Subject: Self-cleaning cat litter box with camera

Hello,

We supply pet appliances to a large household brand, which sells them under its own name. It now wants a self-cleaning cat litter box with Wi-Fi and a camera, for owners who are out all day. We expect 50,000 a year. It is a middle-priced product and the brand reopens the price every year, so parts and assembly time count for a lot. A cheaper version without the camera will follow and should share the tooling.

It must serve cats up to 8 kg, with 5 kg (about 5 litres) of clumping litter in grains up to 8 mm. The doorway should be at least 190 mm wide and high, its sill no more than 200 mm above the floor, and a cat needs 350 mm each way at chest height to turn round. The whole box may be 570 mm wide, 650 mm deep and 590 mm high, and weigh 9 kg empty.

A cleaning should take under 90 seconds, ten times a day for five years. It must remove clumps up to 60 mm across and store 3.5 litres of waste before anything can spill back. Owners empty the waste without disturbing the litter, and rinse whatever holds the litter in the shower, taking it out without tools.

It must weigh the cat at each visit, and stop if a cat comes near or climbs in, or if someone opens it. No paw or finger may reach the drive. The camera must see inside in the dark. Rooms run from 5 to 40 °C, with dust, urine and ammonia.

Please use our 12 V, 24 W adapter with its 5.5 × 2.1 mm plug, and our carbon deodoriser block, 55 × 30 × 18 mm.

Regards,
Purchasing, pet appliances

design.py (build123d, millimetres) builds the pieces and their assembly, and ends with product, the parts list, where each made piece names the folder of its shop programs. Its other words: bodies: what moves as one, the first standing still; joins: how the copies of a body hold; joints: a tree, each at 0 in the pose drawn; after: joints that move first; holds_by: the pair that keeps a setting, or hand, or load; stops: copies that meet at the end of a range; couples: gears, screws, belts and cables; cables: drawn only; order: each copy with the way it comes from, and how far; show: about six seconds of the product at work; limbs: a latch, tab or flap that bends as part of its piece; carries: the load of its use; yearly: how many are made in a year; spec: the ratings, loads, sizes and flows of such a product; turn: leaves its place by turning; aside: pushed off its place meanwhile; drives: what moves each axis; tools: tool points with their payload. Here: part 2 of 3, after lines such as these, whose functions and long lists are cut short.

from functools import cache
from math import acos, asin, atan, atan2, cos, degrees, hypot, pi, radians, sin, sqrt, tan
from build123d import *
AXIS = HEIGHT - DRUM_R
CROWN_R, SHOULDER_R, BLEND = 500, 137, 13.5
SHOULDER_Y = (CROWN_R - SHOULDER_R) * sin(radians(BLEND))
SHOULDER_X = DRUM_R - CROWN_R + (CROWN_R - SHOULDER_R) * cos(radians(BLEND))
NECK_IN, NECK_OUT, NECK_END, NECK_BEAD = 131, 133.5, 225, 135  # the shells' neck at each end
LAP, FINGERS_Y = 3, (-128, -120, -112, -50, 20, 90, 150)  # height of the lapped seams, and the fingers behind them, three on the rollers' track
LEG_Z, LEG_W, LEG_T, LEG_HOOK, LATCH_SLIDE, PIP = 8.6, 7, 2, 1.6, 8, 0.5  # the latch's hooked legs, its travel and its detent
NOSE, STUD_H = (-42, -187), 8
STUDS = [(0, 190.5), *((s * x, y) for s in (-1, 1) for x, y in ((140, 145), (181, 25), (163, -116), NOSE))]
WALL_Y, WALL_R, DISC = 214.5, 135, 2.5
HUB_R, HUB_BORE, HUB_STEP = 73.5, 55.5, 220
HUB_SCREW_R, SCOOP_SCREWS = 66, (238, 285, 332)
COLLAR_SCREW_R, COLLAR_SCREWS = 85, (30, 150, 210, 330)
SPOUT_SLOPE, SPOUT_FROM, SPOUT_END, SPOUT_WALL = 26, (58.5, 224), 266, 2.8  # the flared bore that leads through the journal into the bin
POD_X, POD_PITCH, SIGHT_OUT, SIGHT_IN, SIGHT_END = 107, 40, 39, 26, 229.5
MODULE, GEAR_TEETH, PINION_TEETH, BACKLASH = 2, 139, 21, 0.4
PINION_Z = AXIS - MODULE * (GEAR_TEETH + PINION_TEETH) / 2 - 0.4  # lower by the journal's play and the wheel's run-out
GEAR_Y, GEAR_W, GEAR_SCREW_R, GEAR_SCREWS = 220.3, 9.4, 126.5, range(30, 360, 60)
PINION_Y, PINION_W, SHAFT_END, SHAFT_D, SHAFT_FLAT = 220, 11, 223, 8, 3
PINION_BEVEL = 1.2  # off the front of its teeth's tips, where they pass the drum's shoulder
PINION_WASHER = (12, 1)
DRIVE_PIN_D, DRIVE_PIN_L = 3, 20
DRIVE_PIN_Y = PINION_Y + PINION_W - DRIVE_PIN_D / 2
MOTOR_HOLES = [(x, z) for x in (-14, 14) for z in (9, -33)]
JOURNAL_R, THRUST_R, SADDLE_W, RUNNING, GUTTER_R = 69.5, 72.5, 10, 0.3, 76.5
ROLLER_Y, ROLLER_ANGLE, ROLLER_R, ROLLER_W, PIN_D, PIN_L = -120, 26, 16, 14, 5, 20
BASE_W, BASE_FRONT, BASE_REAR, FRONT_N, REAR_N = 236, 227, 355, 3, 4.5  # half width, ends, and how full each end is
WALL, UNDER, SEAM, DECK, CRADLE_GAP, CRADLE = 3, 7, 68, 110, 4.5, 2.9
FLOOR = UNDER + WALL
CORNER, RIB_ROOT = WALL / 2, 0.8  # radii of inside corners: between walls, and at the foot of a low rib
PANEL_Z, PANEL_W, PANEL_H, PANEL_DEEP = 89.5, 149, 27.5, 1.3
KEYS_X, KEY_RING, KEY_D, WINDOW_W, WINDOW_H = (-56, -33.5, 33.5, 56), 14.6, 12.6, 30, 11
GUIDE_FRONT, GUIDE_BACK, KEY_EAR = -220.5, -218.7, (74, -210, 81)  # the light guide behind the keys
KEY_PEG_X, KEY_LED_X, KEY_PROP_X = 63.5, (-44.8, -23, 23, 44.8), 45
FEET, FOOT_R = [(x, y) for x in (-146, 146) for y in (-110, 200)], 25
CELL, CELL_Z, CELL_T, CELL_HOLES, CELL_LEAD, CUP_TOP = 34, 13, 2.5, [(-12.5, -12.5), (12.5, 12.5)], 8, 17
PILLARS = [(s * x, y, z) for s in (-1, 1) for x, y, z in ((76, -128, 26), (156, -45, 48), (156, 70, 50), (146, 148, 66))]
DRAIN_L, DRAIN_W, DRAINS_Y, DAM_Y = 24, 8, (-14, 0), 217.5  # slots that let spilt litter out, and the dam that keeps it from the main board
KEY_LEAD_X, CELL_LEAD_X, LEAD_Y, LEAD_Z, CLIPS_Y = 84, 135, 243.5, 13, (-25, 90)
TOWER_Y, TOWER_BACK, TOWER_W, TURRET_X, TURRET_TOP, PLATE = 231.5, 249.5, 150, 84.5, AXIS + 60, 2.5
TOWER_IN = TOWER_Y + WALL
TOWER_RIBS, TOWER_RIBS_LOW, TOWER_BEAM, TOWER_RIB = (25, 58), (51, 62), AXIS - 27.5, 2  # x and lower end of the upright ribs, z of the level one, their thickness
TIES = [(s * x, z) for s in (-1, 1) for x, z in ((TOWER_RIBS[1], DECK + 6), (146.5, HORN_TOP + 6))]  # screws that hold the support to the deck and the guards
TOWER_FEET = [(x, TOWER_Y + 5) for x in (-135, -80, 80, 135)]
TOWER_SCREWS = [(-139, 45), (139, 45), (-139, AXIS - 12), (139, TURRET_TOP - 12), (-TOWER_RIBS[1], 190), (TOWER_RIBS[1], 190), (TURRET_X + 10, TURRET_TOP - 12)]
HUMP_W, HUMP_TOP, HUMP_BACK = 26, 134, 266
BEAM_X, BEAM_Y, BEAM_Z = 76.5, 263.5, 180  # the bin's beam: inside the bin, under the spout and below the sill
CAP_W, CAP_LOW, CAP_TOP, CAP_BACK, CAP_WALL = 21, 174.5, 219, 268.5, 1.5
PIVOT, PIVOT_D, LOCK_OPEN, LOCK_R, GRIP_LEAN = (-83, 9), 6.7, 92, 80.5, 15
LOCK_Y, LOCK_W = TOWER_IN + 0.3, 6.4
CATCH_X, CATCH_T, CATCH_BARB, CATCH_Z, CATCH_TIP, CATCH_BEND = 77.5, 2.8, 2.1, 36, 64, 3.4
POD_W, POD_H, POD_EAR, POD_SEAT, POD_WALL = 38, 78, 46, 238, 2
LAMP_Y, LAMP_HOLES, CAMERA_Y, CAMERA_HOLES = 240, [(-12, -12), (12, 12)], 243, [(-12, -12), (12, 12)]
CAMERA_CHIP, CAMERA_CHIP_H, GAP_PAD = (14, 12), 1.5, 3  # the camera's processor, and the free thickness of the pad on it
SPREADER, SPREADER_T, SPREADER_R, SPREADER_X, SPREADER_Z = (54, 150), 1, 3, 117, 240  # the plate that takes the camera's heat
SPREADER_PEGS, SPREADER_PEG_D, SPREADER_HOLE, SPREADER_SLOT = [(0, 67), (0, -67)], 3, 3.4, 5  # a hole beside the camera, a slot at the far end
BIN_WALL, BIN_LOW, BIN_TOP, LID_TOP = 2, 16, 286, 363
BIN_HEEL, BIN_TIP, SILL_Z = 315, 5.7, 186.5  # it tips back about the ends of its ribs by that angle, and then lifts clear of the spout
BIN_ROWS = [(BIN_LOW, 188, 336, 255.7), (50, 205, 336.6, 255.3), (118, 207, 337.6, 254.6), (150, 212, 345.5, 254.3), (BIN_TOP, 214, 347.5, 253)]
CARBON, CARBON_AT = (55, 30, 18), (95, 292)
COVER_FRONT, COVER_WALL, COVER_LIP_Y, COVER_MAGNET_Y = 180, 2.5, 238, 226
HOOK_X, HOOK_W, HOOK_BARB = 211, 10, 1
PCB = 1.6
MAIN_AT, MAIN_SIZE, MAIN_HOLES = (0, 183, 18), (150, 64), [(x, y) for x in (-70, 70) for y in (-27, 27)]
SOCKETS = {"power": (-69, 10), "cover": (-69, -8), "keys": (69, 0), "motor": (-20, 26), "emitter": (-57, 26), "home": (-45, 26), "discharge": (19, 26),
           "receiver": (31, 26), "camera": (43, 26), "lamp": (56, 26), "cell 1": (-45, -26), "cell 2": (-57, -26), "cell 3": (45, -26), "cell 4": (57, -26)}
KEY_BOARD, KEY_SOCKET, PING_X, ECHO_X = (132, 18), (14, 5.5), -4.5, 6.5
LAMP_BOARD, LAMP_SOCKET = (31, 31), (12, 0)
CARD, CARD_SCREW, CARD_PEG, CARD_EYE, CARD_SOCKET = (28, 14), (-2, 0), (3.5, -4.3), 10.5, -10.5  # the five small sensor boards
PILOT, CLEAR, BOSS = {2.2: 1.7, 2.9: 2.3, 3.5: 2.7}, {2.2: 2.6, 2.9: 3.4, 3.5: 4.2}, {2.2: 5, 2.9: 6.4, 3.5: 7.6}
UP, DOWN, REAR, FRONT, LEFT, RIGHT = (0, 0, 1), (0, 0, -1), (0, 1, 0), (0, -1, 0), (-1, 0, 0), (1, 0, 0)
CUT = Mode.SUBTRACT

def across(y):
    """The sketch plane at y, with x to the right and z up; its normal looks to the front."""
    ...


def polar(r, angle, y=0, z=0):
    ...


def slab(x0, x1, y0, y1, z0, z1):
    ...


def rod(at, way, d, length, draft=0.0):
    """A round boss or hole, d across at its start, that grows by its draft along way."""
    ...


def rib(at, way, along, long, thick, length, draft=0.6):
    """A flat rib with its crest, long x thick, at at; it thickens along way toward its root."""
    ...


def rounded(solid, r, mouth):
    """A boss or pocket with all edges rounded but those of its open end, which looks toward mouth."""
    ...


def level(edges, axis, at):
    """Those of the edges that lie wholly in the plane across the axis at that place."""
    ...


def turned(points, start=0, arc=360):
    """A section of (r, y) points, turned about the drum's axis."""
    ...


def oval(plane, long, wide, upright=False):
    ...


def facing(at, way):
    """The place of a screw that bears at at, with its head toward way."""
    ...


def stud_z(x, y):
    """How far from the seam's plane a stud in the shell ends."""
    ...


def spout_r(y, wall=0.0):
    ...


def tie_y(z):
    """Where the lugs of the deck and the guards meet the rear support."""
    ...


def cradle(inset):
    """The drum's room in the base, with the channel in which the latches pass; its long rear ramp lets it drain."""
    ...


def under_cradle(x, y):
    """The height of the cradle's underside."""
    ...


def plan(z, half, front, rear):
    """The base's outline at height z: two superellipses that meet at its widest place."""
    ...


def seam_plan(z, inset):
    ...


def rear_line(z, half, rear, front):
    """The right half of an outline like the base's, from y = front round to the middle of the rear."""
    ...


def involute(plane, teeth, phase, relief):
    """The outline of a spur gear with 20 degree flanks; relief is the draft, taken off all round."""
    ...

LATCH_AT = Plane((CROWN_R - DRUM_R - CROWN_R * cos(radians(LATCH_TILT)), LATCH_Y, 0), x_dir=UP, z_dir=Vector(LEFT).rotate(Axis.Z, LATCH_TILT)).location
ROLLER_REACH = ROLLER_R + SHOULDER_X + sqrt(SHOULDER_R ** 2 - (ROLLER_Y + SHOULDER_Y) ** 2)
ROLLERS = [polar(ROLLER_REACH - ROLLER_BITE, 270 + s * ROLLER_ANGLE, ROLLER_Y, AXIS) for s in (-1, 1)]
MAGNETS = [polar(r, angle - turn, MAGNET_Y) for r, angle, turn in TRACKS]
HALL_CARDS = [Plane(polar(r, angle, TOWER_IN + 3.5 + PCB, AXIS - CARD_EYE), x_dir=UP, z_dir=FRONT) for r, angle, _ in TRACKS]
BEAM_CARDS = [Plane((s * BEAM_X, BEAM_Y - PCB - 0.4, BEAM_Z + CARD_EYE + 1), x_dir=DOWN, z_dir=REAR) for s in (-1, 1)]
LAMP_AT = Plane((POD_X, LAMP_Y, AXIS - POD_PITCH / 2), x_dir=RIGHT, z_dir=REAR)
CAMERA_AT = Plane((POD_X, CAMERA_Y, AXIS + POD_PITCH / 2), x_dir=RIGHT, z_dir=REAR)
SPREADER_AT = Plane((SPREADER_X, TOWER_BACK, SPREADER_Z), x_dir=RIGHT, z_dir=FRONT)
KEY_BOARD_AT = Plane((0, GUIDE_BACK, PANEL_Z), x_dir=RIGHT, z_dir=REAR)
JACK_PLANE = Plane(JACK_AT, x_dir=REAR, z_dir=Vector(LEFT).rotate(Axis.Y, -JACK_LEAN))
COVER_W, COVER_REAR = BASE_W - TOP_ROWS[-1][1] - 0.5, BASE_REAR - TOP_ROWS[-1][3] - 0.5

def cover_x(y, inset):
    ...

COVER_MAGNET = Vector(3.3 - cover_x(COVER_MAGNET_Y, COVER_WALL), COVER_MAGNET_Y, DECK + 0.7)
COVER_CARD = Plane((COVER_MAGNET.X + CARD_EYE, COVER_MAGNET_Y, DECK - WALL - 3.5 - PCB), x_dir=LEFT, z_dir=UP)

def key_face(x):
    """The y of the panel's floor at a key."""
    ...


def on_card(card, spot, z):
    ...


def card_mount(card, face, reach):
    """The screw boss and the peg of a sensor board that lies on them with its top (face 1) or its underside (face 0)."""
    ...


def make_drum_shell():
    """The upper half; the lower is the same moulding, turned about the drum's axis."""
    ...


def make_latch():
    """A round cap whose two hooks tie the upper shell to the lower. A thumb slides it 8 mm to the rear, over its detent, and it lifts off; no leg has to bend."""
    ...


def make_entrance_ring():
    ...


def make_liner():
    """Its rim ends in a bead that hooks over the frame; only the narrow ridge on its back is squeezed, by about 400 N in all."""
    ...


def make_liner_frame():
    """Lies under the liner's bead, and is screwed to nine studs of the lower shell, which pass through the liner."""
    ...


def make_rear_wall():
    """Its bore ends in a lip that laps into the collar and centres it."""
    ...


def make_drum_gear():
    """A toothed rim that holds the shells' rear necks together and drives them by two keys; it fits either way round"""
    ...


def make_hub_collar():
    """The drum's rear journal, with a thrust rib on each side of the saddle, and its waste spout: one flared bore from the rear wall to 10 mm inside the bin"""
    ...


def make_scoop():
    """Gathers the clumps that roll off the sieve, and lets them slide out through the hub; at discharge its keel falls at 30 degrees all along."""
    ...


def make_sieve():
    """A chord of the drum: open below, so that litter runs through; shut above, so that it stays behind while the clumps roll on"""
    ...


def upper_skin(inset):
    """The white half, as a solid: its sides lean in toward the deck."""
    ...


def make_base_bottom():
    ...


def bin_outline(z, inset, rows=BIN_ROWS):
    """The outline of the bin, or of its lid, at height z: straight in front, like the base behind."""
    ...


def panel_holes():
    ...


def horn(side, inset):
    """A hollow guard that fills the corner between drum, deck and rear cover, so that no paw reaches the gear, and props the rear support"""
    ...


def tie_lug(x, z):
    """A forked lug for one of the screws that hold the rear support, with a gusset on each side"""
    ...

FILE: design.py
def make_base_top():
    ears = [(s * KEY_EAR[0], *KEY_EAR[1:]) for s in (-1, 1)]
    mount, pilot = card_mount(COVER_CARD, 1, 3.5)
    well = [(z, COVER_W - 6, COVER_REAR - 4.7, BIN_ROWS[2][3] - 1) for z in (0, BIN_TOP)]
    recess = Solid.make_loft([Pos(0, 0, PANEL_Z) * oval(across(y), PANEL_W + grow, PANEL_H + grow) for y, grow in ((-229, 3), (-219, -9))], True)
    lip = [Face(plan(DECK - 0.5, COVER_W - inset, BASE_FRONT, COVER_REAR - inset)) for inset in (COVER_WALL + 0.3, COVER_WALL + 2)]
    with BuildPart() as top:
        add(upper_skin(0), clean=False)
        add(upper_skin(WALL), mode=CUT, clean=False)
        # The cradle, and on the deck the gear's guards; the corners under the deck and at the guards' feet are rounded
        add([cradle(-CRADLE_GAP - CRADLE) & slab(-300, 300, -300, 300, FLOOR + 0.2, DECK - WALL / 2), horn(-1, 0), horn(1, 0)], clean=False)
        fillet(level(top.edges(), Axis.Z, DECK - WALL) + [edge for edge in level(top.edges(), Axis.Z, DECK) if not edge.is_closed], CORNER)
        # Under the cradle screw bosses and the fingers that keep the roller pins in; on the deck the lip for the rear cover
        add([*mount, *(rod((x, y, z), UP, BOSS[3.5], 28, 0.7) for x, y, z in PILLARS),
             *(rod(at, UP, BOSS[2.9], DECK - WALL / 2 - at[2], 0.7) for at in ears),
             *(rib(at + (0, s * (PIN_L / 2 - 1), PIN_D / 2 + 0.2), UP, RIGHT, 4, 1.8, 14) for at in ROLLERS for s in (-1, 1)),
             Solid.extrude(lip[0] - lip[1], (0, 0, LAP + 0.4)) & slab(-300, 300, COVER_LIP_Y, 400, 0, 200)], clean=False)
        add([tie_lug(x, z) for x, z in TIES], clean=False)
        add([cradle(-CRADLE_GAP), *(rounded(horn(s, CRADLE - 0.3) - cradle(-CRADLE_GAP - CRADLE), CORNER, DOWN) for s in (-1, 1)),
             Solid.extrude(seam_plan(SEAM - 1, 1.45) - seam_plan(SEAM - 1, WALL + 1), (0, 0, LAP + 1.3))], mode=CUT, clean=False)
        # The key panel, and the fine line that runs down from each of its ends
        lines = [rib((s * (PANEL_W / 2 + 1.5), -215, SEAM + 10), FRONT, RIGHT, 0.4, 24, 15) - upper_skin(0.2) for s in (-1, 1)]
        add([recess - upper_skin(PANEL_DEEP), *panel_holes(), *lines], mode=CUT, clean=False)
        # Pilot holes, windows for the rollers, the cradle's drains, slots for the cover's hooks, and the opening for the bin as it tips, the rear support and the pinion
        add([pilot, *(rod((x, y, z), UP, PILOT[3.5], under_cradle(x, y) - z) for x, y, z in PILLARS), *(rod(at, UP, PILOT[2.9], 20) for at in ears),
             *(slab(at.X - ROLLER_R - 2.5, at.X + ROLLER_R + 2.5, at.Y - ROLLER_W / 2 - 0.7, at.Y + ROLLER_W / 2 + 0.7, at.Z - 10, SEAM + 5) for at in ROLLERS),
             *(rib((0, y, FLOOR), UP, RIGHT, DRAIN_L - 2, DRAIN_W - 1, 8, 1) for y in DRAINS_Y),
             Solid.extrude(Face(bin_outline(DECK + 1, 0, well)), (0, 0, -WALL - 2)), slab(-TOWER_W - 0.4, TOWER_W + 0.4, TOWER_Y - 0.3, 270, DECK - WALL - 1.5, DECK + 2),
             *(slab(s * (HOOK_X - 4), s * (HOOK_X + 0.2), COVER_FRONT - 0.4, COVER_FRONT + HOOK_W + 0.4, DECK - WALL - 1, DECK + 1) for s in (-1, 1)),
             slab(-26, 26, PINION_Y - 1.2, 240, DECK - WALL - 2, DECK + 3)], mode=CUT, clean=False)
    return top.part


def make_roller():
    """Its tread follows the drum's sloping shoulder"""
    bore, half = PIN_D / 2 + 0.1, ROLLER_W / 2

    def side(s):
        tread = ROLLER_REACH - SHOULDER_X - sqrt(SHOULDER_R ** 2 - (ROLLER_Y + SHOULDER_Y + s * (half - 1)) ** 2)
        return [(tread, s * (half - 1)), (tread - 1, s * (half - 0.5)), (tread - 2.3, s * (half - 0.5)), (tread - 2.5, s * 1.3), (5.4, s * 1.3), (5.1, s * half), (bore + 0.4, s * half), (bore, s * (half - 0.4))]
    with BuildPart() as roller:
        with BuildSketch(Plane.XZ):
            with BuildLine():
                Polyline(*side(1), *reversed(side(-1)))
                ThreePointArc(side(-1)[0], (ROLLER_R, 0), side(1)[0])
            make_face()
        revolve(axis=Axis.Z)
    return roller.part


def make_foot():
    """Hangs on the load cell's button; its rim is the cell's overload stop."""
    button, rim, sole = CELL_Z - 3.5, CUP_TOP - 0.8, 4.5
    with BuildPart() as foot:
        with BuildSketch(Plane.XZ):
            Polygon((3.7, 2), (FOOT_R - 1.5, 2), (FOOT_R - 0.3, 3.2), (FOOT_R, rim), (FOOT_R - 1.8, rim), (FOOT_R - 2.1, sole), (5.9, sole), (5.7, button),
                    (1.7, button), (1.7, button - 2.5), (3.5, button - 2.5), align=None)
        revolve(axis=Axis.Z)
        fillet(level(foot.edges(), Axis.Z, sole), (sole - 2) / 2)
        add([rib(Vector(14.3, 0, 8.5).rotate(Axis.Z, a), DOWN, Vector(RIGHT).rotate(Axis.Z, a), 18.4, 1.5, 4.5) for a in range(0, 360, 90)])
    return foot.part


def make_light_guide():
    """Carries keys, window and key board, and lights a ring round each key."""
    ear_x, ear_y, ear_z = KEY_EAR
    with BuildPart() as guide:
        with BuildSketch(across(GUIDE_BACK)):
            with Locations((0, PANEL_Z)):
                RectangleRounded(KEY_BOARD[0] + 1, KEY_BOARD[1], 2)
                SlotOverall(WINDOW_W - 2.8, WINDOW_H - 2.8, mode=CUT)
                with Locations([(x, 0) for x in KEY_LED_X]):
                    Rectangle(4, 5, mode=CUT)
            with Locations([(s * (ear_x - 3), ear_z - 0.5) for s in (-1, 1)]):
                Rectangle(16, 3)
        extrude(amount=GUIDE_BACK - GUIDE_FRONT)
        for x in KEYS_X:
            add(rod((x, key_face(x), PANEL_Z), REAR, KEY_RING, GUIDE_FRONT - key_face(x) + 0.5, 0.6))
            add(rod((x, key_face(x) + 2.2, PANEL_Z), FRONT, KEY_D + 0.05, 3), mode=CUT)
            add(rod((x, key_face(x) + 2.2, PANEL_Z), REAR, 4, 0.6), mode=CUT)  # room for the key's gate
        # Pegs for the board, and slotted ears for the screws
        for s in (-1, 1):
            add(rod((s * KEY_PEG_X, GUIDE_BACK, PANEL_Z + 5.5), REAR, 1.9, 2.2))
            add(rib((s * ear_x, ear_y + 5, ear_z - 1), FRONT, RIGHT, 9.6, 1.75, ear_y + 5 - GUIDE_BACK, 0.52))
            add(rod((s * ear_x, ear_y, ear_z + 1), DOWN, 3.1, 4) + slab(s * ear_x - 1.55, s * ear_x + 1.55, ear_y, ear_y + 6, ear_z - 3, ear_z + 1), mode=CUT)
    return guide.part


def make_key():
    with BuildPart() as key:
        with BuildSketch():
            Circle(KEY_D / 2)
        extrude(amount=2.3)
        chamfer(key.edges().filter_by(GeomType.CIRCLE), 0.3)
    return key.part


def make_sensor_window():
    deep = GUIDE_FRONT - key_face(0)
    with BuildPart() as window:
        with BuildSketch():
            SlotOverall(WINDOW_W, WINDOW_H)
        extrude(amount=deep, taper=1)
        with BuildSketch():
            SlotOverall(WINDOW_W - 2.6, WINDOW_H - 2.6)
        extrude(amount=deep - 1, taper=1, mode=CUT)
        fillet(level(window.edges(), Axis.Z, deep - 1), 0.5)
    return window.part


def make_sensor_boot():
    """Black silicone between the key board and the dark window: it shuts the approach sensor's lamp off from its receiver"""
    deep = GUIDE_BACK - key_face(0) - 1 + 0.2  # the window presses it in by 0.2
    with BuildPart() as boot:
        with BuildSketch():
            SlotOverall(WINDOW_W - 2.9, WINDOW_H - 2.9)
            with Locations((PING_X, 0)):
                Circle(2.6, mode=CUT)
            with Locations((ECHO_X, 0)):
                RectangleRounded(8.4, 5.6, 0.5, mode=CUT)
        extrude(amount=deep, taper=0.6)
    return boot.part


# The rear support

def tower_outline(y, inset, low):
    w, x = TOWER_W - inset, TURRET_X + inset
    face = Face(Wire.make_polygon([(-w, y, low), (w, y, low), (w, y, TURRET_TOP - inset), (x, y, TURRET_TOP - inset), (x, y, AXIS - inset), (-w, y, AXIS - inset)]))
    return face.fillet_2d(10 - inset, [v for v in face.vertices() if v.Z > TURRET_TOP - 10 or v.Z > AXIS - 10 and v.X < 0]).outer_wire()


def pod_outline(y, grow):
    with BuildSketch() as outline:
        RectangleRounded(POD_W + 2 * grow, POD_H + 2 * grow, 5 + grow)
    return Pos(POD_X, 0, AXIS) * (across(y) * outline.face().outer_wire())


def catch_line(x):
    """The height of the catch's face over the axis; it lies square to the way that the lock swings."""
    return CATCH_Z + (x - CATCH_X) * (CATCH_Z - PIVOT[1]) / (CATCH_X - PIVOT[0])


def tower_pockets():
    """The rear support's hollow, between its rim, the half ring that shuts the spout off from the boards, and the deep ribs that take the drum's thrust to the ties."""
    plane, r = across(TOWER_BACK), CORNER + 0.3
    with BuildPart() as pockets:
        with BuildSketch(plane):
            add(plane.to_local_coords(Face(tower_outline(TOWER_BACK, WALL - 0.2, FLOOR + WALL - 0.2))))
            with Locations((0, AXIS)):
                Circle(GUTTER_R + 2.5, mode=CUT)
            for x, low in zip(TOWER_RIBS, TOWER_RIBS_LOW):
                with Locations([(s * x, (low + AXIS) / 2) for s in (-1, 1)]):
                    SlotOverall(AXIS - low, TOWER_RIB, rotation=90, mode=CUT)
            with Locations((-TOWER_W / 2, TOWER_BEAM)):
                Rectangle(TOWER_W, TOWER_RIB, mode=CUT)
            # In and out again, which rounds every corner of the hollow
            offset(amount=-r)
            offset(amount=r)
        extrude(amount=TOWER_BACK - TOWER_IN, taper=0.6)
        fillet(level(pockets.edges(), Axis.Y, TOWER_IN), CORNER)
    return pockets.part


def make_rear_support():
    """Carries the drum's saddle, the gearmotor, the lock, the pod and the sensors."""
    deep, centre, seat = TOWER_BACK - TOWER_Y, Pos(0, 0, AXIS), JOURNAL_R + RUNNING
    pivot = Vector(PIVOT[0], TOWER_Y, AXIS + PIVOT[1])
    with BuildPart() as tower:
        add(Solid.make_loft([tower_outline(TOWER_Y, 0, FLOOR), tower_outline(TOWER_BACK, 0.2, FLOOR)], True))
        add(tower_pockets(), mode=CUT)
        # The saddle, and the gutter round it
        add(rod((0, TOWER_Y - 1, AXIS), REAR, 2 * seat, deep + 2, 0.55), mode=CUT)
        add(centre * turned([(seat + 2.7, TOWER_IN), (GUTTER_R - 0.15, TOWER_IN), (GUTTER_R, TOWER_BACK), (0, TOWER_BACK), (0, TOWER_Y + SADDLE_W), (seat + 2.6, TOWER_Y + SADDLE_W)]), mode=CUT)
        fillet(level(tower.edges(Select.LAST), Axis.Y, TOWER_IN).filter_by(GeomType.CIRCLE), CORNER)
        # The lock's ear and pivot, and its catch: a springy arm whose square barb has a lead-in above
        with BuildSketch(across(TOWER_IN)):
            with Locations((pivot.X, pivot.Z - 7)):
                SlotOverall(32, 18, rotation=90)
        extrude(amount=WALL)
        add(rod(pivot + (0, deep, 0), FRONT, PIVOT_D - 0.3, deep - 1, 0.5))
        right, barb = CATCH_X + CATCH_T, CATCH_X - CATCH_BARB
        with BuildSketch(across(TOWER_Y)):
            with Locations((0, AXIS)):
                Polygon((CATCH_X, -1), (right, -1), (right, CATCH_TIP), (CATCH_X, CATCH_TIP), (CATCH_X, CATCH_Z + 7), (barb, CATCH_Z + 0.6), (barb, catch_line(barb)), (CATCH_X, CATCH_Z), align=None)
        extrude(amount=0.3 - deep, taper=0.55)
        # Screw bosses
        add([rod((x, TOWER_BACK - PLATE, z), FRONT, BOSS[2.9], deep - PLATE - 1, 0.7) for x, z in TOWER_SCREWS])
        add([rod((x, TOWER_BACK - PLATE, z), REAR, 11, PLATE, 5) for x, z in TOWER_SCREWS], mode=CUT)
        add([rod((x, TOWER_BACK, z), FRONT, PILOT[2.9], deep - 2.5) for x, z in TOWER_SCREWS + [(pivot.X, pivot.Z)]], mode=CUT)
        add([rod((x, TOWER_IN + 7, z), FRONT, BOSS[2.9], TOWER_IN + 7 - tie_y(z), 0.7) & slab(-200, 200, TOWER_Y, 300, 0, 300) for x, z in TIES])
        add([rod((x, tie_y(z), z), REAR, BOSS[2.9], TOWER_Y + 1 - tie_y(z), 1) for x, z in TIES])
        add([rod((x, tie_y(z), z), REAR, PILOT[2.9], 8.3) for x, z in TIES], mode=CUT)
        add([rib((x, y + 3.8, FLOOR + 7), FRONT, UP, 12, 7.2, 7, 1) for x, y in TOWER_FEET])
        add([rod((x, y, FLOOR), UP, PILOT[3.5], 12) for x, y in TOWER_FEET], mode=CUT)
        add([rod((POD_X, POD_SEAT, AXIS + s * POD_EAR), FRONT, BOSS[2.2], 4, 1) for s in (-1, 1)])
        add([rod((POD_X, POD_SEAT, AXIS + s * POD_EAR), FRONT, PILOT[2.2], 5.3) for s in (-1, 1)], mode=CUT)
        for card, face, reach in [(c, 1, 3.5) for c in HALL_CARDS] + [(c, 0, c.origin.Y - TOWER_IN) for c in BEAM_CARDS]:
            mount, pilot = card_mount(card, face, reach)
            add(mount)
            add(pilot, mode=CUT)
        add([rod(on_card(card, CARD_SCREW, TOWER_Y - card.origin.Y), REAR, 3.4, card.origin.Y - TOWER_Y - 7, -1) for card in BEAM_CARDS], mode=CUT)
        # Openings for the pod, the cables and the gearmotor
        extrude(Face(pod_outline(TOWER_Y, 0.2)), amount=WALL + CORNER, dir=REAR, mode=CUT)
        with BuildSketch(across(TOWER_IN)):
            with Locations((0, 31)):
                RectangleRounded(130, 28, 6)
            with Locations((0, PINION_Z)):
                Circle(6.1)
        extrude(amount=WALL, mode=CUT)
        with Locations(across(TOWER_Y)):
            with Locations([(x, PINION_Z + z) for x, z in MOTOR_HOLES]):
                CounterSinkHole(1.7, 3.36, WALL, 90)
    return tower.part


def hump(inset):
    body = rib((0, HUMP_BACK - inset, (HUMP_TOP - inset) / 2), FRONT, UP, HUMP_TOP - inset, 2 * (HUMP_W - inset) - 0.8, HUMP_BACK - inset - TOWER_BACK, 3)
    return rounded(body, 1.5 * PLATE - inset, FRONT)


def cap_body(inset, front):
    """A beam cap as a solid, from its rear end forward; it is built about x = 0."""
    body = rib((0, CAP_BACK - inset, (CAP_LOW + CAP_TOP) / 2), FRONT, UP, CAP_TOP - CAP_LOW - 0.6 - 2 * inset, CAP_W - 0.6 - 2 * inset, CAP_BACK - inset - front, 1)
    return rounded(body, 1.5 * CAP_WALL - inset, FRONT)


def make_beam_cap():
    """A clear hood over the beam's emitter or receiver. It reaches into the bin, is glued into the support cover from within, and is wiped from outside."""
    with BuildPart() as cap:
        add(cap_body(0, TOWER_BACK))
        with BuildSketch(across(TOWER_BACK)):
            with Locations((0, (CAP_LOW + CAP_TOP) / 2)):
                RectangleRounded(CAP_W + 4, CAP_TOP - CAP_LOW + 4, 2)
        extrude(amount=CAP_WALL)
        add(cap_body(CAP_WALL, TOWER_BACK - CAP_WALL), mode=CUT)
    return cap.part


def make_support_cover():
    """Shuts the rear support; the spout passes over it, through a notch."""
    with BuildPart() as cover:
        extrude(Face(tower_outline(TOWER_BACK, 0.2, FLOOR + 0.3)), amount=PLATE, dir=REAR)
        add(hump(0))
        add([hump(PLATE), slab(-50, 50, 240, 280, -5, FLOOR + 0.3)], mode=CUT)
        # Where the hump stands on the plate: half a wall inside the corner, one and a half outside
        for y, r in ((TOWER_BACK + PLATE, PLATE / 2), (TOWER_BACK, 1.5 * PLATE)):
            fillet([edge for edge in level(cover.edges(), Axis.Y, y) if abs(edge.center().X) < HUMP_W + 1 and edge.center().Z < HUMP_TOP + 1], r)
        add(rod((0, TOWER_BACK, AXIS), REAR, 2 * GUTTER_R, PLATE), mode=CUT)
        add([Pos(s * BEAM_X, 0, 0) * cap_body(-0.1, TOWER_BACK) for s in (-1, 1)], mode=CUT)
        # Sunk seats, so that the bin passes the screws' heads
        add([rod((x, TOWER_BACK - PLATE, z), REAR, 10, PLATE + 0.5, 5) for x, z in TOWER_SCREWS])
        add([hole for x, z in TOWER_SCREWS for hole in (rod((x, TOWER_BACK, z), REAR, 6.4, PLATE + 1, 5), rod((x, TOWER_BACK + 1, z), FRONT, CLEAR[2.9], 5))], mode=CUT)
        # Pegs that locate the heat spreader
        add([rod(on_card(SPREADER_AT, spot, 0), FRONT, SPREADER_PEG_D, 2 * SPREADER_T, -1) for spot in SPREADER_PEGS])
        chamfer(level(cover.edges(), Axis.Y, TOWER_BACK - 2 * SPREADER_T), 0.5)
    return cover.part


def make_heat_spreader():
    """Takes the camera's heat through a soft pad and spreads it over the support cover, to which an elastic transfer tape holds it"""
    with BuildPart() as spreader:
        with BuildSketch():
            RectangleRounded(*SPREADER, SPREADER_R)
            with Locations(SPREADER_PEGS[0]):
                Circle(SPREADER_HOLE / 2, mode=CUT)
            with Locations(SPREADER_PEGS[1]):
                SlotOverall(SPREADER_SLOT, SPREADER_HOLE, rotation=90, mode=CUT)
        extrude(amount=SPREADER_T)
    return spreader.part


def make_drum_lock():
    """An arch that shuts the saddle from above. It is built about the drum's axis; the rear support's catch holds it down until a thumb pushes that aside."""
    inner, back, pivot = JOURNAL_R + RUNNING, LOCK_Y + LOCK_W, Vector(PIVOT[0], LOCK_Y, PIVOT[1])
    reach, pad, edge = 36, 4, CATCH_X - 0.5
    lean = 180 + degrees(asin((PIVOT[1] - pad) / reach)) - LOCK_OPEN
    heel = pivot + polar(reach, lean)
    tooth = [(x, catch_line(x) - 0.2) for x in (edge, inner)]
    with BuildPart() as lock:
        add(turned([(inner, LOCK_Y), (inner + 2.5, LOCK_Y), (inner + 2.4, back), (inner + 0.1, back)], 7, 164))
        add(turned([(inner + 1, LOCK_Y), (LOCK_R, LOCK_Y), (LOCK_R - 0.1, back), (LOCK_R - 2.4, back), (LOCK_R - 2.5, LOCK_Y + 3), (inner + 1, LOCK_Y + 3)], 25, 146))
        with BuildSketch(across(LOCK_Y + 3)):
            # Grip
            with PolarLocations(LOCK_R + 10, 1, 90 + GRIP_LEAN):
                RectangleRounded(36, 60, 10)
                with Locations((2, 0)):
                    SlotOverall(46, 18, rotation=90, mode=CUT)
            # Heel, on its web: the stop when open
            with Locations(((pivot.X + heel.X) / 2, (pivot.Z + heel.Z) / 2)):
                SlotCenterToCenter(reach, 2 * pad, rotation=lean)
            Polygon(PIVOT, (-74, 13), (-57, 54), (heel.X, heel.Z), align=None)
            # Foot: the stop when shut
            Polygon((inner, 0), (edge - 1, 0), (edge - 1, CATCH_Z - 2), (inner - 8, CATCH_Z - 1), align=None)
            Circle(inner + 0.6, mode=CUT)
        extrude(amount=3)
        # The foot's rim, which ends in the tooth for the catch
        with BuildSketch(across(LOCK_Y)):
            Polygon((edge - 2.4, 0), (edge, 0), *tooth, (inner, CATCH_Z - 4), (edge - 2.4, CATCH_Z - 3.2), align=None)
        extrude(amount=-LOCK_W, taper=0.55)
        add(rod(pivot, REAR, PIVOT_D + 5.8, TOWER_BACK - LOCK_Y - 0.3, -0.6))
        add(rod(pivot, REAR, PIVOT_D + 0.25, TOWER_BACK - LOCK_Y, -0.5), mode=CUT)
    return lock.part


def drive_slot(draft=0.5):
    """The slot in which the shaft's cross pin drives the pinion."""
    return rib((0, DRIVE_PIN_Y - DRIVE_PIN_D / 2 - 0.2, 0), REAR, RIGHT, DRIVE_PIN_L + 0.4, DRIVE_PIN_D + 0.05, DRIVE_PIN_D + 0.2, draft)


def make_pinion():
    root, tip = MODULE * (PINION_TEETH / 2 - 1.25), MODULE * (PINION_TEETH / 2 + 1)
    rear, rim = PINION_Y + PINION_W, root - 2.6
    with BuildPart() as pinion:
        add(Solid.make_loft([involute(across(PINION_Y), PINION_TEETH, 270, 0.12), involute(across(rear), PINION_TEETH, 270, 0)], True), clean=False)
        add(turned([(0, PINION_Y), (rim, PINION_Y), (rim - 0.2, rear - 3), (7, rear - 3), (6.8, SHAFT_END), (0, SHAFT_END)]), mode=CUT, clean=False)
        add(turned([(root - 0.5, PINION_Y), (2 * tip - root + 0.5, PINION_Y), (2 * tip - root + 0.5, PINION_Y + 2 * PINION_BEVEL)]), mode=CUT, clean=False)
        add([rib(polar(11, a, SHAFT_END + 0.5), REAR, polar(1, a), 9.6, 1.8, 5) for a in range(30, 360, 60)], clean=False)
        with BuildSketch(across(rear)):
            Circle(SHAFT_D / 2 + 0.04)
            with Locations((0, SHAFT_FLAT + 2.04)):
                Rectangle(10, 4, mode=CUT)
        extrude(amount=PINION_W, mode=CUT, clean=False)
        add(drive_slot(), mode=CUT, clean=False)
    return pinion.part


def make_pod():
    """The black face behind the rear wall's oval, with the lamp below and the camera above."""
    face, rim = TOWER_Y + 3.5, POD_SEAT + 2
    with BuildPart() as pod:
        add(Solid.make_loft([pod_outline(TOWER_Y, -0.1), pod_outline(rim, 0.1)], True))
        with BuildSketch(across(rim)):
            with Locations((POD_X, AXIS)):
                SlotOverall(2 * POD_EAR + 9, 9, rotation=90)
            with Locations([(POD_X, AXIS + s * POD_EAR) for s in (-1, 1)]):
                Circle(CLEAR[2.2] / 2, mode=CUT)
        extrude(amount=2)
        add(Solid.make_loft([pod_outline(face, -POD_WALL - 0.1), pod_outline(rim, 0.1 - POD_WALL)], True), mode=CUT)
        fillet(level(pod.edges(), Axis.Y, face), POD_WALL / 2)
        for plane, holes in ((LAMP_AT, LAMP_HOLES), (CAMERA_AT, CAMERA_HOLES)):
            add([rod(on_card(plane, hole, 0), FRONT, BOSS[2.2] - 0.4, plane.origin.Y - face + 0.5, 0.7) for hole in holes])
            add([rod(on_card(plane, hole, 0), FRONT, PILOT[2.2] + 0.05, 5.4, -0.55) for hole in holes], mode=CUT)
        extrude(Face(Pos(POD_X, 0, AXIS) * oval(across(TOWER_Y), POD_PITCH + SIGHT_IN + 0.2, SIGHT_IN + 0.2, True)), amount=1.5, dir=REAR, mode=CUT)
        add(rod((POD_X + SIGHT_IN / 2 - 1, TOWER_Y, AXIS), REAR, 5, 1.5), mode=CUT)  # room for the window's gate
        add([rod((POD_X, TOWER_Y, AXIS + s * POD_PITCH / 2), REAR, d, 3.5) for s, d in ((-1, 19), (1, 10))], mode=CUT)
    return pod.part


def make_pod_window():
    with BuildPart() as window:
        with BuildSketch():
            SlotOverall(POD_PITCH + SIGHT_IN, SIGHT_IN, rotation=90)
        extrude(amount=1.4)
    return window.part


# Bin, lid and rear cover

def bin_body(inset):
    body = Solid.make_loft([bin_outline(max(z, BIN_LOW + inset), inset) for z, *_ in BIN_ROWS], True)
    return body - rib((0, HUMP_BACK - 10 + inset, HUMP_TOP + 3 + inset), DOWN, RIGHT, 2 * (HUMP_W + 2 + inset), 23, 130, 1)

def bin_notch(grow=0.0):
    """The opening in the bin's front wall: a round sill under the spout, and a bay for each beam cap, all with room for the bin to tip."""
    r, low, near, far = spout_r(SPOUT_END, SPOUT_WALL) + 1 + grow, CAP_LOW - 6.5 - grow, BEAM_X - CAP_W / 2 - 1.5 - grow, BEAM_X + CAP_W / 2 + 1.5 + grow
    right = [(near - 3.5, SILL_Z + 55), (near, low), (far, low), (far + 7, BIN_TOP + 10)]
    outline = Wire.make_polygon([(x, 245, z) for x, z in right] + [(-x, 245, z) for x, z in reversed(right)])
    return rod((0, 245, SILL_Z - grow + r), REAR, 2 * r, 20) + Solid.extrude(Face(outline), (0, 20, 0))


def lid_notch(grow=0.0):
    """The lid's opening for the spout; its sides flare by 8 degrees."""
    r = spout_r(260, SPOUT_WALL) + 1.5 + grow
    foot = polar(r, 8, 245, AXIS)
    head = foot + polar(30, -82)
    flare = Wire.make_polygon([foot, head, (-head.X, head.Y, head.Z), (-foot.X, foot.Y, foot.Z)])
    return rod((0, 245, AXIS), REAR, 2 * r, 20) + Solid.extrude(Face(flare), (0, 20, 0))


def make_bin():
    with BuildPart() as waste:
        add(bin_body(0))
        add(bin_body(BIN_WALL), mode=CUT)
        add(bin_notch(), mode=CUT)
    return waste.part


def hood(inset):
    """The lid as a solid, with the deodoriser's pocket sunk into it."""
    start, rows = BIN_WALL + 0.3, [(BIN_TOP + 2, *BIN_ROWS[-1][1:]), (LID_TOP, 166, 336, 255)]
    body = Solid.make_loft([bin_outline(BIN_TOP - 3, start + inset), bin_outline(BIN_TOP + 2, start + inset, rows), bin_outline(LID_TOP - inset, start + inset, rows)], True)
    return body - rib((*CARBON_AT, LID_TOP - CARBON[2] - inset), UP, RIGHT, CARBON[0] + 0.6 + 2 * inset, CARBON[1] + 0.6 + 2 * inset, 25, 1.5)


def make_bin_lid():
    with BuildPart() as lid:
        add(hood(0))
        extrude(Face(bin_outline(BIN_TOP, 0)), amount=1.8, dir=UP)
        add(hood(BIN_WALL), mode=CUT)
        add(lid_notch(), mode=CUT)
        with BuildSketch(Plane.XY.offset(LID_TOP - CARBON[2])):
            with Locations(CARBON_AT):
                with GridLocations(8, 0, 6, 1):
                    SlotOverall(22, 4, rotation=90)
        extrude(amount=-BIN_WALL, mode=CUT)
    return lid.part


def cover_body(inset, front=COVER_FRONT, low=DECK):
    """The base's rear outline, carried up to the drum's axis and turned about it."""
    line = rear_line(0, COVER_W - inset, COVER_REAR - inset, front)
    half = Face(Wire([Edge.make_spline(line, [Vector(cover_x(front + 1, inset) - cover_x(front - 1, inset), 2), Vector(LEFT)]), *Wire.make_polygon([line[-1], (0, front, 0), line[0]], close=False).edges()]))
    dome = Solid.revolve(half, 180, Axis((0, 0, 0), FRONT))
    skirt = Solid.make_loft([half.outer_wire(), half.outer_wire().translate((0, 0, low - AXIS))], True)
    return Pos(0, 0, AXIS) * dome.fuse(skirt, skirt.mirror(Plane.YZ))


def make_rear_cover():
    under = DECK - WALL - 0.2
    with BuildPart() as cover:
        add(cover_body(0))
        add(cover_body(COVER_WALL, COVER_FRONT - 1, DECK - 1), mode=CUT)
        # Two hooks that catch under the deck; a squeeze of the sides frees them
        with BuildSketch(across(COVER_FRONT + HOOK_W)):
            Polygon((HOOK_X + 3, DECK), (HOOK_X + 3, DECK + 2.5), (HOOK_X - 2.5, DECK + 2.5), (HOOK_X - 2.5, under - 4.2), (HOOK_X - 1, under - 4.2),
                    (HOOK_X + HOOK_BARB, under - 0.8), (HOOK_X + HOOK_BARB, under), (HOOK_X, under), (HOOK_X, DECK), align=None)
            mirror(about=Plane.YZ)
        extrude(amount=HOOK_W, taper=0.55)
        # The shelf under which the magnet is glued
        add(rib(COVER_MAGNET + (-2, -3.5, 3.72), REAR, RIGHT, 10, 1.3, 60) & cover_body(COVER_WALL / 2))
    return cover.part


# Boards

def bare_board(size, holes):
    with BuildPart() as board:
        with BuildSketch():
            RectangleRounded(*size, 2)
            for spot, d in holes:
                with Locations(spot):
                    Circle(d / 2, mode=CUT)
        extrude(amount=PCB)
    return board.part


MAIN_DRILLS = [(hole, 3.2) for hole in MAIN_HOLES]
KEY_DRILLS = [((s * KEY_PEG_X, -5.5), 2.2) for s in (-1, 1)]
LAMP_DRILLS = [(hole, 2.7) for hole in LAMP_HOLES]
CARD_DRILLS = [(CARD_SCREW, 2.7), (CARD_PEG, 2.2)]


def make_main_board():
    return bare_board(MAIN_SIZE, MAIN_DRILLS)


def make_key_board():
    return bare_board(KEY_BOARD, KEY_DRILLS)


def make_lamp_board():
    return bare_board(LAMP_BOARD, LAMP_DRILLS)


def make_hall_board():
    return bare_board(CARD, CARD_DRILLS)


def make_emitter_board():
    return bare_board(CARD, CARD_DRILLS)


def make_receiver_board():
    return bare_board(CARD, CARD_DRILLS)


# Bought parts

def round_part(points):
    with BuildPart() as part:
        with BuildSketch(Plane.XZ):
            Polygon(*points, align=None)
        revolve(axis=Axis.Z)
    return part.part


def make_tapping_screw(d, length):
    return round_part([(0, -length), (0.1 * d, -length), (d / 2, 0.8 * d - length), (d / 2, 0), (0.95 * d, 0), (0.95 * d, 0.48 * d), (0.62 * d, 0.83 * d), (0, 0.83 * d)])


def make_pan_screw(length):
    return round_part([(0, -length), (1.15, -length), (1.5, 0.4 - length), (1.5, 0), (2.8, 0), (2.8, 1.1), (1.6, 2.4), (0, 2.4)])


def make_countersunk_screw():
    return round_part([(0, -8), (1.15, -8), (1.5, -7.6), (1.5, -1.86), (3.36, 0), (0, 0)])


def make_washer(d, thick):
    return round_part([(1.6, 0), (d / 2, 0), (d / 2, thick), (1.6, thick)])


def make_pin(d, length):
    return round_part([(0, 0), (0.4 * d, 0), (d / 2, 0.1 * d), (d / 2, length - 0.1 * d), (0.4 * d, length), (0, length)])


def make_magnet():
    return round_part([(0, 0), (2.85, 0), (3, 0.2), (3, 2.8), (2.85, 3), (0, 3)])


def make_foot_pad():
    return round_part([(0, -2), (15.15, -2), (18, 0), (0, 0)])


def make_power_socket():
    return round_part([(0, -13), (3.25, -13), (3.25, -8), (4, -8), (4, 0), (5, 0), (5, 2), (2.85, 2), (2.85, -7), (1, -7), (1, 0.5), (0, 0.5)])


def make_socket_nut():
    with BuildPart() as nut:
        with BuildSketch():
            RegularPolygon(6.5, 6, major_radius=False)
            Circle(4, mode=CUT)
        extrude(amount=4)
    return nut.part


def make_gearmotor():
    """A 40 x 58 worm gearbox with its 385 motor, built about its shaft, with the mounting face on y = 0."""
    with BuildPart() as motor:
        with BuildSketch(across(26)):
            with Locations((0, -14)):
                RectangleRounded(40, 58, 4)
        extrude(amount=26)
        add([rod((0, 0, 0), FRONT, 12, 2), rod((5, 14.2, -43), DOWN, 27.7, 38), rod((5, 14.2, -81), DOWN, 10, 3)])
        add([slab(5 + s * 9, 5 + s * 9.6, 12.7, 15.7, -85, -81) for s in (-1, 1)])
        add([rod((0, -2, 0), REAR, SHAFT_D + 0.1, 22)] + [rod((x, 0, z), REAR, 3, 8) for x, z in MOTOR_HOLES], mode=CUT)
    return motor.part


def make_gearmotor_shaft():
    end, shoulder = SHAFT_END - TOWER_IN, PINION_Y + PINION_W - TOWER_IN
    with BuildPart() as shaft:
        add(rod((0, end, 0), REAR, SHAFT_D, 19.9 - end))
        add([slab(-5, 5, end, shoulder, SHAFT_FLAT, 5), rod((0, end, 0), REAR, 3, 6), rod((-5, DRIVE_PIN_Y - TOWER_IN, 0), RIGHT, DRIVE_PIN_D + 0.05, 10)], mode=CUT)
    return shaft.part


def make_load_cell():
    """A half-bridge cell: a frame with a tongue, which bears a tapped button."""
    with BuildPart() as cell:
        with BuildSketch():
            RectangleRounded(CELL, CELL, 5)
            with Locations((0, -1)):
                RectangleRounded(18, 20, 3, mode=CUT)
            with Locations((0, 2.5)):
                RectangleRounded(13, 20, 3)
            with Locations(CELL_HOLES):
                Circle(CLEAR[2.9] / 2, mode=CUT)
        extrude(amount=CELL_T)
        add(rod((0, 0, 0), DOWN, 9, 3.5))
        add(rod((0, 0, CELL_T), DOWN, 3, 6), mode=CUT)
    return cell.part


def make_camera():
    with BuildPart() as camera:
        add(bare_board(LAMP_BOARD, [(hole, 2.7) for hole in CAMERA_HOLES]))
        add([slab(-6, 6, -6, 6, -4, 0), rod((0, 0, -4), DOWN, 9, 5.5), slab(10, 15, -6, 2, PCB, PCB + 3)])
        with BuildSketch(Plane.XY.offset(PCB)):
            Rectangle(*CAMERA_CHIP)
        extrude(amount=CAMERA_CHIP_H)
    return camera.part


def make_thermal_pad():
    """Drawn at its free thickness; the camera's processor presses it in by a fifth."""
    with BuildPart() as pad:
        with BuildSketch():
            Rectangle(*CAMERA_CHIP)
        extrude(amount=GAP_PAD)
    return pad.part


def make_deodoriser():
    with BuildPart() as block:
        with BuildSketch():
            RectangleRounded(*CARBON[:2], 3)
        extrude(amount=CARBON[2])
    return block.part


def cable(d, *corners, finish="black rubber"):
    """A lead in the base along these corners, each rounded."""
    points = [Vector(p) for p in corners]
    ways = [(b - a).normalized() for a, b in zip(points, points[1:])]
    through = [(points[0], ways[0])]
    for at, a, b in zip(points[1:], ways, ways[1:]):
        back = 3.3 * d * tan(radians(a.get_angle(b)) / 2)
        through += [(at - a * back, a), (at + b * back, b)]
    through.append((points[-1], ways[-1]))
    return {"d": d, "finish": finish, "through": [["base", [round(v, 2) for v in at], [round(v, 3) for v in way]] for at, way in through]}


def socket(name, z):
    return Vector(MAIN_AT[0] + SOCKETS[name][0], MAIN_AT[1] + SOCKETS[name][1], z)


def copies(name, first, last):
    return [f"{name}-{k}" for k in range(first, last + 1)]


if __name__ == "__main__":
    drum, turned_over, here = Location((0, 0, AXIS)), Location((0, 0, AXIS), (0, 180, 0)), Location()
    shell, latch, roller, pin, foot, pad, cell = make_drum_shell(), make_latch(), make_roller(), make_pin(PIN_D, PIN_L), make_foot(), make_foot_pad(), make_load_cell()
    key, pane, cap, hall, magnet, pan_screw, countersunk = make_key(), make_pod_window(), make_beam_cap(), make_hall_board(), make_magnet(), make_pan_screw(8), make_countersunk_screw()
    small, screw, large = (make_tapping_screw(*size) for size in ((2.2, 6.5), (2.9, 9.5), (3.5, 13)))
    assembly = Compound(children=[
        here * make_base_bottom(),  # Base bottom-1
        here * make_base_top(),  # Base top-1
        *[Location((x, y, CELL_Z)) * cell for x, y in FEET],  # Load cell
        *[Location((x, y, 0)) * foot for x, y in FEET],  # Foot
        *[Location((x, y, 2)) * pad for x, y in FEET],  # Foot pad
        *[facing(at, REAR) * roller for at in ROLLERS],  # Roller
        *[facing(at - (0, PIN_L / 2, 0), REAR) * pin for at in ROLLERS],  # Roller pin
        Location(MAIN_AT) * make_main_board(),  # Main board-1
        JACK_PLANE.location * make_power_socket(),  # Power socket-1
        JACK_PLANE.offset(-WALL - 4).location * make_socket_nut(),  # Socket nut-1
        here * make_light_guide(),  # Light guide-1
        *[facing((x, key_face(x) + 2.2, PANEL_Z), FRONT) * key for x in KEYS_X],  # Key
        Plane((0, GUIDE_FRONT, PANEL_Z), x_dir=RIGHT, z_dir=FRONT).location * make_sensor_window(),  # Sensor window-1
        Plane((0, GUIDE_BACK, PANEL_Z), x_dir=RIGHT, z_dir=FRONT).location * make_sensor_boot(),  # Sensor boot-1
        KEY_BOARD_AT.location * make_key_board(),  # Key board-1
        here * make_rear_support(),  # Rear support-1
        here * make_support_cover(),  # Support cover-1
        *[Location((s * BEAM_X, 0, 0)) * cap for s in (-1, 1)],  # Beam cap
        Location((0, TOWER_IN, PINION_Z)) * make_gearmotor(),  # Gearmotor-1
        Location((0, TOWER_IN, PINION_Z)) * make_gearmotor_shaft(),  # Gearmotor shaft-1
        facing((-DRIVE_PIN_L / 2, DRIVE_PIN_Y, PINION_Z), RIGHT) * make_pin(DRIVE_PIN_D, DRIVE_PIN_L),  # Drive pin-1
        Location((0, 0, PINION_Z)) * make_pinion(),  # Pinion-1
        facing((0, SHAFT_END, PINION_Z), FRONT) * make_washer(*PINION_WASHER),  # Pinion washer-1
        drum * make_drum_lock(),  # Drum lock-1
        here * make_pod(),  # Pod-1
        *[Plane((POD_X, y, AXIS), x_dir=RIGHT, z_dir=FRONT).location * pane for y in (TOWER_Y + 1.5, SIGHT_END - 1)],  # Pod window
        LAMP_AT.location * make_lamp_board(),  # Lamp board-1
        CAMERA_AT.location * make_camera(),  # Camera-1
        SPREADER_AT.location * make_heat_spreader(),  # Heat spreader-1
        Plane((POD_X, TOWER_BACK - SPREADER_T, CAMERA_AT.origin.Z), x_dir=RIGHT, z_dir=FRONT).location * make_thermal_pad(),  # Thermal pad-1
        *[card.location * hall for card in HALL_CARDS + [COVER_CARD]],  # Hall board
        BEAM_CARDS[0].location * make_emitter_board(),  # Emitter board-1
        BEAM_CARDS[1].location * make_receiver_board(),  # Receiver board-1
        turned_over * shell,  # Drum shell-1
        drum * shell,  # Drum shell-2
        *[side * LATCH_AT * latch for side in (drum, turned_over)],  # Latch
        drum * make_entrance_ring(),  # Entrance ring-1
        drum * make_liner(),  # Liner-1
        drum * make_liner_frame(),  # Liner frame-1
        drum * make_sieve(),  # Sieve-1
        drum * make_scoop(),  # Scoop-1
        drum * make_rear_wall(),  # Rear wall-1
        drum * make_hub_collar(),  # Hub collar-1
        drum * make_drum_gear(),  # Drum gear-1
        *[drum * facing(at, REAR) * magnet for at in MAGNETS],  # Magnet
        Location(COVER_MAGNET) * magnet,  # Magnet-3
        here * make_bin(),  # Bin-1
        here * make_bin_lid(),  # Bin lid-1
        Location((*CARBON_AT, LID_TOP - CARBON[2])) * make_deodoriser(),  # Deodoriser-1
        here * make_rear_cover(),  # Rear cover-1
        *[facing((x + dx, y + dy, CELL_Z), DOWN) * screw for x, y in FEET for dx, dy in CELL_HOLES],  # Cell screw
        *[facing((x, y, CELL_Z - 6), DOWN) * pan_screw for x, y in FEET],  # Foot screw, nylon patch
        *[facing(Vector(MAIN_AT) + (*hole, PCB), UP) * screw for hole in MAIN_HOLES],  # Main board screw
        *[facing((s * KEY_EAR[0], KEY_EAR[1], KEY_EAR[2] - 2), DOWN) * screw for s in (-1, 1)],  # Panel screw
        *[facing((x, y, z - WALL), DOWN) * large for x, y, z in PILLARS],  # Base screw
        *[facing((x, y, UNDER), DOWN) * large for x, y in TOWER_FEET],  # Support screw
        *[facing((x, tie_y(z) - 2.7, z), FRONT) * screw for x, z in TIES],  # Tie screw
        *[facing((x, TOWER_BACK, z), REAR) * screw for x, z in TOWER_SCREWS],  # Support cover screw
        facing((PIVOT[0], TOWER_BACK, AXIS + PIVOT[1]), REAR) * make_washer(9, 0.8),  # Lock washer-1
        facing((PIVOT[0], TOWER_BACK + 0.8, AXIS + PIVOT[1]), REAR) * screw,  # Lock screw-1
        *[facing((x, TOWER_Y, PINION_Z + z), FRONT) * countersunk for x, z in MOTOR_HOLES],  # Motor screw, nylon patch
        facing((0, SHAFT_END - PINION_WASHER[1], PINION_Z), FRONT) * make_pan_screw(5),  # Pinion screw, nylon patch-1
        *[facing(on_card(card, CARD_SCREW, 0), -card.z_dir) * small for card in HALL_CARDS + [COVER_CARD]],  # Sensor screw
        *[facing(on_card(card, CARD_SCREW, PCB), REAR) * small for card in BEAM_CARDS],  # Sensor screw
        *[facing(on_card(card, hole, PCB), REAR) * small for card, holes in ((LAMP_AT, LAMP_HOLES), (CAMERA_AT, CAMERA_HOLES)) for hole in holes],  # Pod screw
        *[facing((POD_X, POD_SEAT + 2, AXIS + s * POD_EAR), REAR) * small for s in (-1, 1)],  # Pod screw
        *[facing((*at, AXIS - stud_z(*at) + 2.5), UP) * screw for at in STUDS],  # Liner screw
        facing((*NOSE, AXIS + stud_z(*NOSE) - 2.4), DOWN) * screw,  # Nose screw-1
        *[facing(polar(HUB_SCREW_R, a, HUB_STEP + DISC, AXIS), REAR) * screw for a in SCOOP_SCREWS],  # Scoop screw
        *[facing(polar(COLLAR_SCREW_R, a, NECK_END + DISC, AXIS), REAR) * screw for a in COLLAR_SCREWS],  # Collar screw
        *[facing(polar(GEAR_SCREW_R, a, NECK_END + DISC, AXIS), REAR) * screw for a in GEAR_SCREWS],  # Gear screw
    ])

WHITE, GREY, DARK = "#f1f0ec plastic", "#a9b0bb plastic", "#6b6d70 plastic"
DRUM_COPIES = [*copies("Drum shell", 1, 2), *copies("Latch", 1, 2), "Entrance ring-1", "Liner-1", "Liner frame-1", "Sieve-1", "Scoop-1", "Rear wall-1", "Hub collar-1", "Drum gear-1",
               "Pod window-2", "Nose screw-1",
               *copies("Magnet", 1, 2), *copies("Liner screw", 1, 9), *copies("Scoop screw", 1, 3), *copies("Collar screw", 1, 4), *copies("Gear screw", 1, 6)]
GEARMOTOR = "worm gear motor 4058, brushed 12 V 8 W with suppression capacitors, gearbox 700:1, 7 rpm, 2.3 N m, 8 mm shaft with flat, cross hole and M3 end"
TERMINAL_Z = PINION_Z - 83
LOCK_PIVOT = [PIVOT[0], LOCK_Y, AXIS + PIVOT[1]]


def made(folder, material, finish):
    return {"folder": folder, "material": material, "finish": finish}


def tapping(size):
    return {"bought": f"TAPPING {size}", "finish": "stainless steel"}


def put(names, way=None, travel=40):
    names = [names] if isinstance(names, str) else names
    return {"put": names, "from": list(way), "travel": travel} if way else {"put": names}


def latch_on(name, turn):
    plane = Plane(LATCH_AT)
    return {"put": [name], "path": [list(move.rotate(Axis.Y, turn)) for move in (plane.y_dir * LATCH_SLIDE, plane.z_dir * 20)]}


def into_tower(name, x, *corners, z=36):
    """A lead from its socket, through the rear support's window at x, and on."""
    return cable(3, socket(name, 21), socket(name, z), (x, LEAD_Y, z), *corners)


def hall_lead(card):
    end = on_card(card, (CARD_SOCKET - 2, 0), PCB + 1.4)
    return [(end.X, LEAD_Y, 75), (end.X, LEAD_Y, end.Z - 21), end - (0, 0, 9), end]


def beam_lead(card, x):
    end = on_card(card, (CARD_SOCKET - 2, 0), PCB + 1.4)
    turn = end + (0, 0, 10.5)
    return [(x, LEAD_Y, 64), (x, LEAD_Y, turn.Z), turn, end]


def cell_lead(k, *corners):
    x, y = FEET[k - 1]
    return cable(2, (x, y + CELL_LEAD, CELL_Z + CELL_T), (x, y + CELL_LEAD, corners[0][2]), *corners, socket(f"cell {k}", 36), socket(f"cell {k}", 21))


product = {
    "name": "Self-cleaning smart cat litter box with camera",
    "yearly": 50000,
    "pieces": {
        "Base bottom": made("base_bottom", "ABS", GREY),
        "Base top": made("base_top", "ABS", WHITE),
        "Foot": made("foot", "ABS", GREY),
        "Roller": made("roller", "acetal (POM)", WHITE),
        "Light guide": made("light_guide", "PC", "#85878a plastic"),
        "Key": made("key", "ABS", WHITE),
        "Sensor window": made("sensor_window", "PC", "black plastic"),  # a grade that passes infrared
        "Sensor boot": made("sensor_boot", "silicone", "black rubber"),
        "Beam cap": made("beam_cap", "acrylic", "clear"),
        "Rear support": made("rear_support", "ABS", WHITE),
        "Support cover": made("support_cover", "ABS", WHITE),
        "Heat spreader": made("heat_spreader", "aluminium 1050-H14", "aluminium"),
        "Pinion": made("pinion", "PA6", "#e6dfc8 plastic"),
        "Drum lock": made("drum_lock", "ABS", GREY),
        "Pod": made("pod", "ABS", "black plastic"),
        "Pod window": made("pod_window", "acrylic", "clear"),  # a grade that passes ultraviolet
        "Drum shell": made("drum_shell", "PP", WHITE),
        "Latch": made("latch", "acetal (POM)", GREY),
        "Entrance ring": made("entrance_ring", "PP", WHITE),
        "Liner": made("liner", "silicone", "#626467 rubber"),
        "Liner frame": made("liner_frame", "PP", DARK),
        "Sieve": made("sieve", "PP", DARK),
        "Scoop": made("scoop", "PP", DARK),
        "Rear wall": made("rear_wall", "ABS", WHITE),
        "Hub collar": made("hub_collar", "acetal (POM)", DARK),
        "Drum gear": made("drum_gear", "acetal (POM)", GREY),
        "Bin": made("bin", "PP", GREY),
        "Bin lid": made("bin_lid", "PP", GREY),
        "Rear cover": made("rear_cover", "ABS", WHITE),
        "Main board": made("main_board", "FR4", "green"),
        "Key board": made("key_board", "FR4", "black"),
        "Lamp board": made("lamp_board", "FR4", "black"),
        "Hall board": made("hall_board", "FR4", "green"),
        "Emitter board": made("emitter_board", "FR4", "green"),
        "Receiver board": made("receiver_board", "FR4", "green"),
        "Gearmotor": {"bought": GEARMOTOR, "finish": "zinc steel", "material": "steel", "grams": 335,
                      "threads": [{"male": False, "d": 3, "pitch": 0.5, "from": [x, 0, z], "to": [x, 8, z]} for x, z in MOTOR_HOLES]},
        "Gearmotor shaft": {"bought": GEARMOTOR, "finish": "steel", "material": "steel", "grams": 12,
                            "threads": [{"male": False, "d": 3, "pitch": 0.5, "from": [0, SHAFT_END - TOWER_IN, 0], "to": [0, SHAFT_END - TOWER_IN + 5.4, 0]}]},
        "Load cell": {"bought": "load cell 34 x 34, half bridge, 50 kg, ordered with two fixing holes and an M3 button", "finish": "zinc steel", "material": "steel", "grams": 20,
                      "threads": [{"male": False, "d": 3, "pitch": 0.5, "from": [0, 0, -3.5], "to": [0, 0, CELL_T]}]},
        "Camera": {"bought": "Wi-Fi camera module 2 MP 1080p with night vision and microphone, 5 V 2.5 W", "finish": "black plastic", "grams": 9},
        "Thermal pad": {"bought": "self-adhesive thermal gap pad 14 x 12 x 3, soft, 5 W/mK", "finish": "grey rubber", "material": "silicone", "grams": 1.6},
        "Deodoriser": {"bought": "activated carbon block 55 x 30 x 18", "finish": "#303030 plastic", "grams": 28},
        "Power socket": {"bought": "JACK 5.5x2.1"},
        "Socket nut": {"bought": "ISO4035 M8x1"},
        "Foot pad": {"bought": "FOOT 36x2"},
        "Roller pin": {"bought": f"ISO2338 {PIN_D}x{PIN_L}", "finish": "stainless steel"},
        "Drive pin": {"bought": f"ISO2338 {DRIVE_PIN_D}x{DRIVE_PIN_L}", "finish": "stainless steel"},
        "Magnet": {"bought": "MAGNET 6x3"},
        "Pinion washer": {"bought": "large washer 3.2 x 12 x 1", "finish": "stainless steel", "material": "stainless steel 304"},
        "Lock washer": {"bought": "wide washer DIN 9021 3.2 x 9", "finish": "stainless steel", "material": "stainless steel 304"},
        "Pinion screw, nylon patch": {"bought": "ISO7045 M3x5"},
        "Foot screw, nylon patch": {"bought": "ISO7045 M3x8"},
        "Motor screw, nylon patch": {"bought": "ISO10642 M3x8"},
        **{f"{name} screw": tapping("2.9x9.5") for name in ("Cell", "Main board", "Panel", "Support cover", "Tie", "Lock", "Liner", "Nose", "Scoop", "Collar", "Gear")},
        **{f"{name} screw": tapping("3.5x13") for name in ("Base", "Support")},
        **{f"{name} screw": tapping("2.2x6.5") for name in ("Sensor", "Pod")},
    },
    "bodies": {"base": ["Base bottom-1"], "drum": DRUM_COPIES, "pinion": ["Gearmotor shaft-1", "Drive pin-1", "Pinion-1", "Pinion washer-1", "Pinion screw, nylon patch-1"],
               "left roller": ["Roller-1"], "right roller": ["Roller-2"], "lock": ["Drum lock-1"]},
    # The drum is rinsed whole. For a new liner or sieve, the latches slide off, the ring pulls off, the gear's screws and the nose screw come out, and a push on each hook frees the upper shell.
    "joins": [*([clip, shell, "snap"] for clip in ("Latch-1", "Latch-2", "Entrance ring-1") for shell in copies("Drum shell", 1, 2)), ["Drum shell-2", "Drum shell-1", "snap"],
              *([name, "Light guide-1", "glue"] for name in [*copies("Key", 1, 4), "Sensor window-1", "Key board-1"]),
              *([f"Foot pad-{k}", f"Foot-{k}", "glue"] for k in range(1, 5)),
              ["Pod window-1", "Pod-1", "glue"], ["Pod window-2", "Rear wall-1", "glue"], ["Magnet-3", "Rear cover-1", "glue"], ["Rear cover-1", "Base top-1", "snap"],
              *([name, "Rear wall-1", "glue"] for name in copies("Magnet", 1, 2)), *([name, "Support cover-1", "glue"] for name in copies("Beam cap", 1, 2)),
              ["Heat spreader-1", "Support cover-1", "glue"], ["Thermal pad-1", "Heat spreader-1", "glue"],
              ["Bin-1", "Base bottom-1", "rests"], ["Bin lid-1", "Bin-1", "rests"], ["Deodoriser-1", "Bin lid-1", "rests"]],
    "joints": [{"name": "drum", "type": "hinge", "on": "base", "moves": "drum", "at": [0, TOWER_Y + SADDLE_W / 2, AXIS], "axis": FRONT},
               {"name": "pinion", "type": "hinge", "on": "base", "moves": "pinion", "at": [0, TOWER_IN, PINION_Z], "axis": FRONT},
               {"name": "left roller", "type": "hinge", "on": "base", "moves": "left roller", "at": ROLLERS[0], "axis": FRONT},
               {"name": "right roller", "type": "hinge", "on": "base", "moves": "right roller", "at": ROLLERS[1], "axis": FRONT},
               {"name": "lock", "type": "hinge", "on": "base", "moves": "lock", "at": LOCK_PIVOT, "axis": FRONT, "range": [0, LOCK_OPEN], "after": {"catch": CATCH_BEND}, "holds_by": ["Drum lock-1", "Rear support-1"]}],
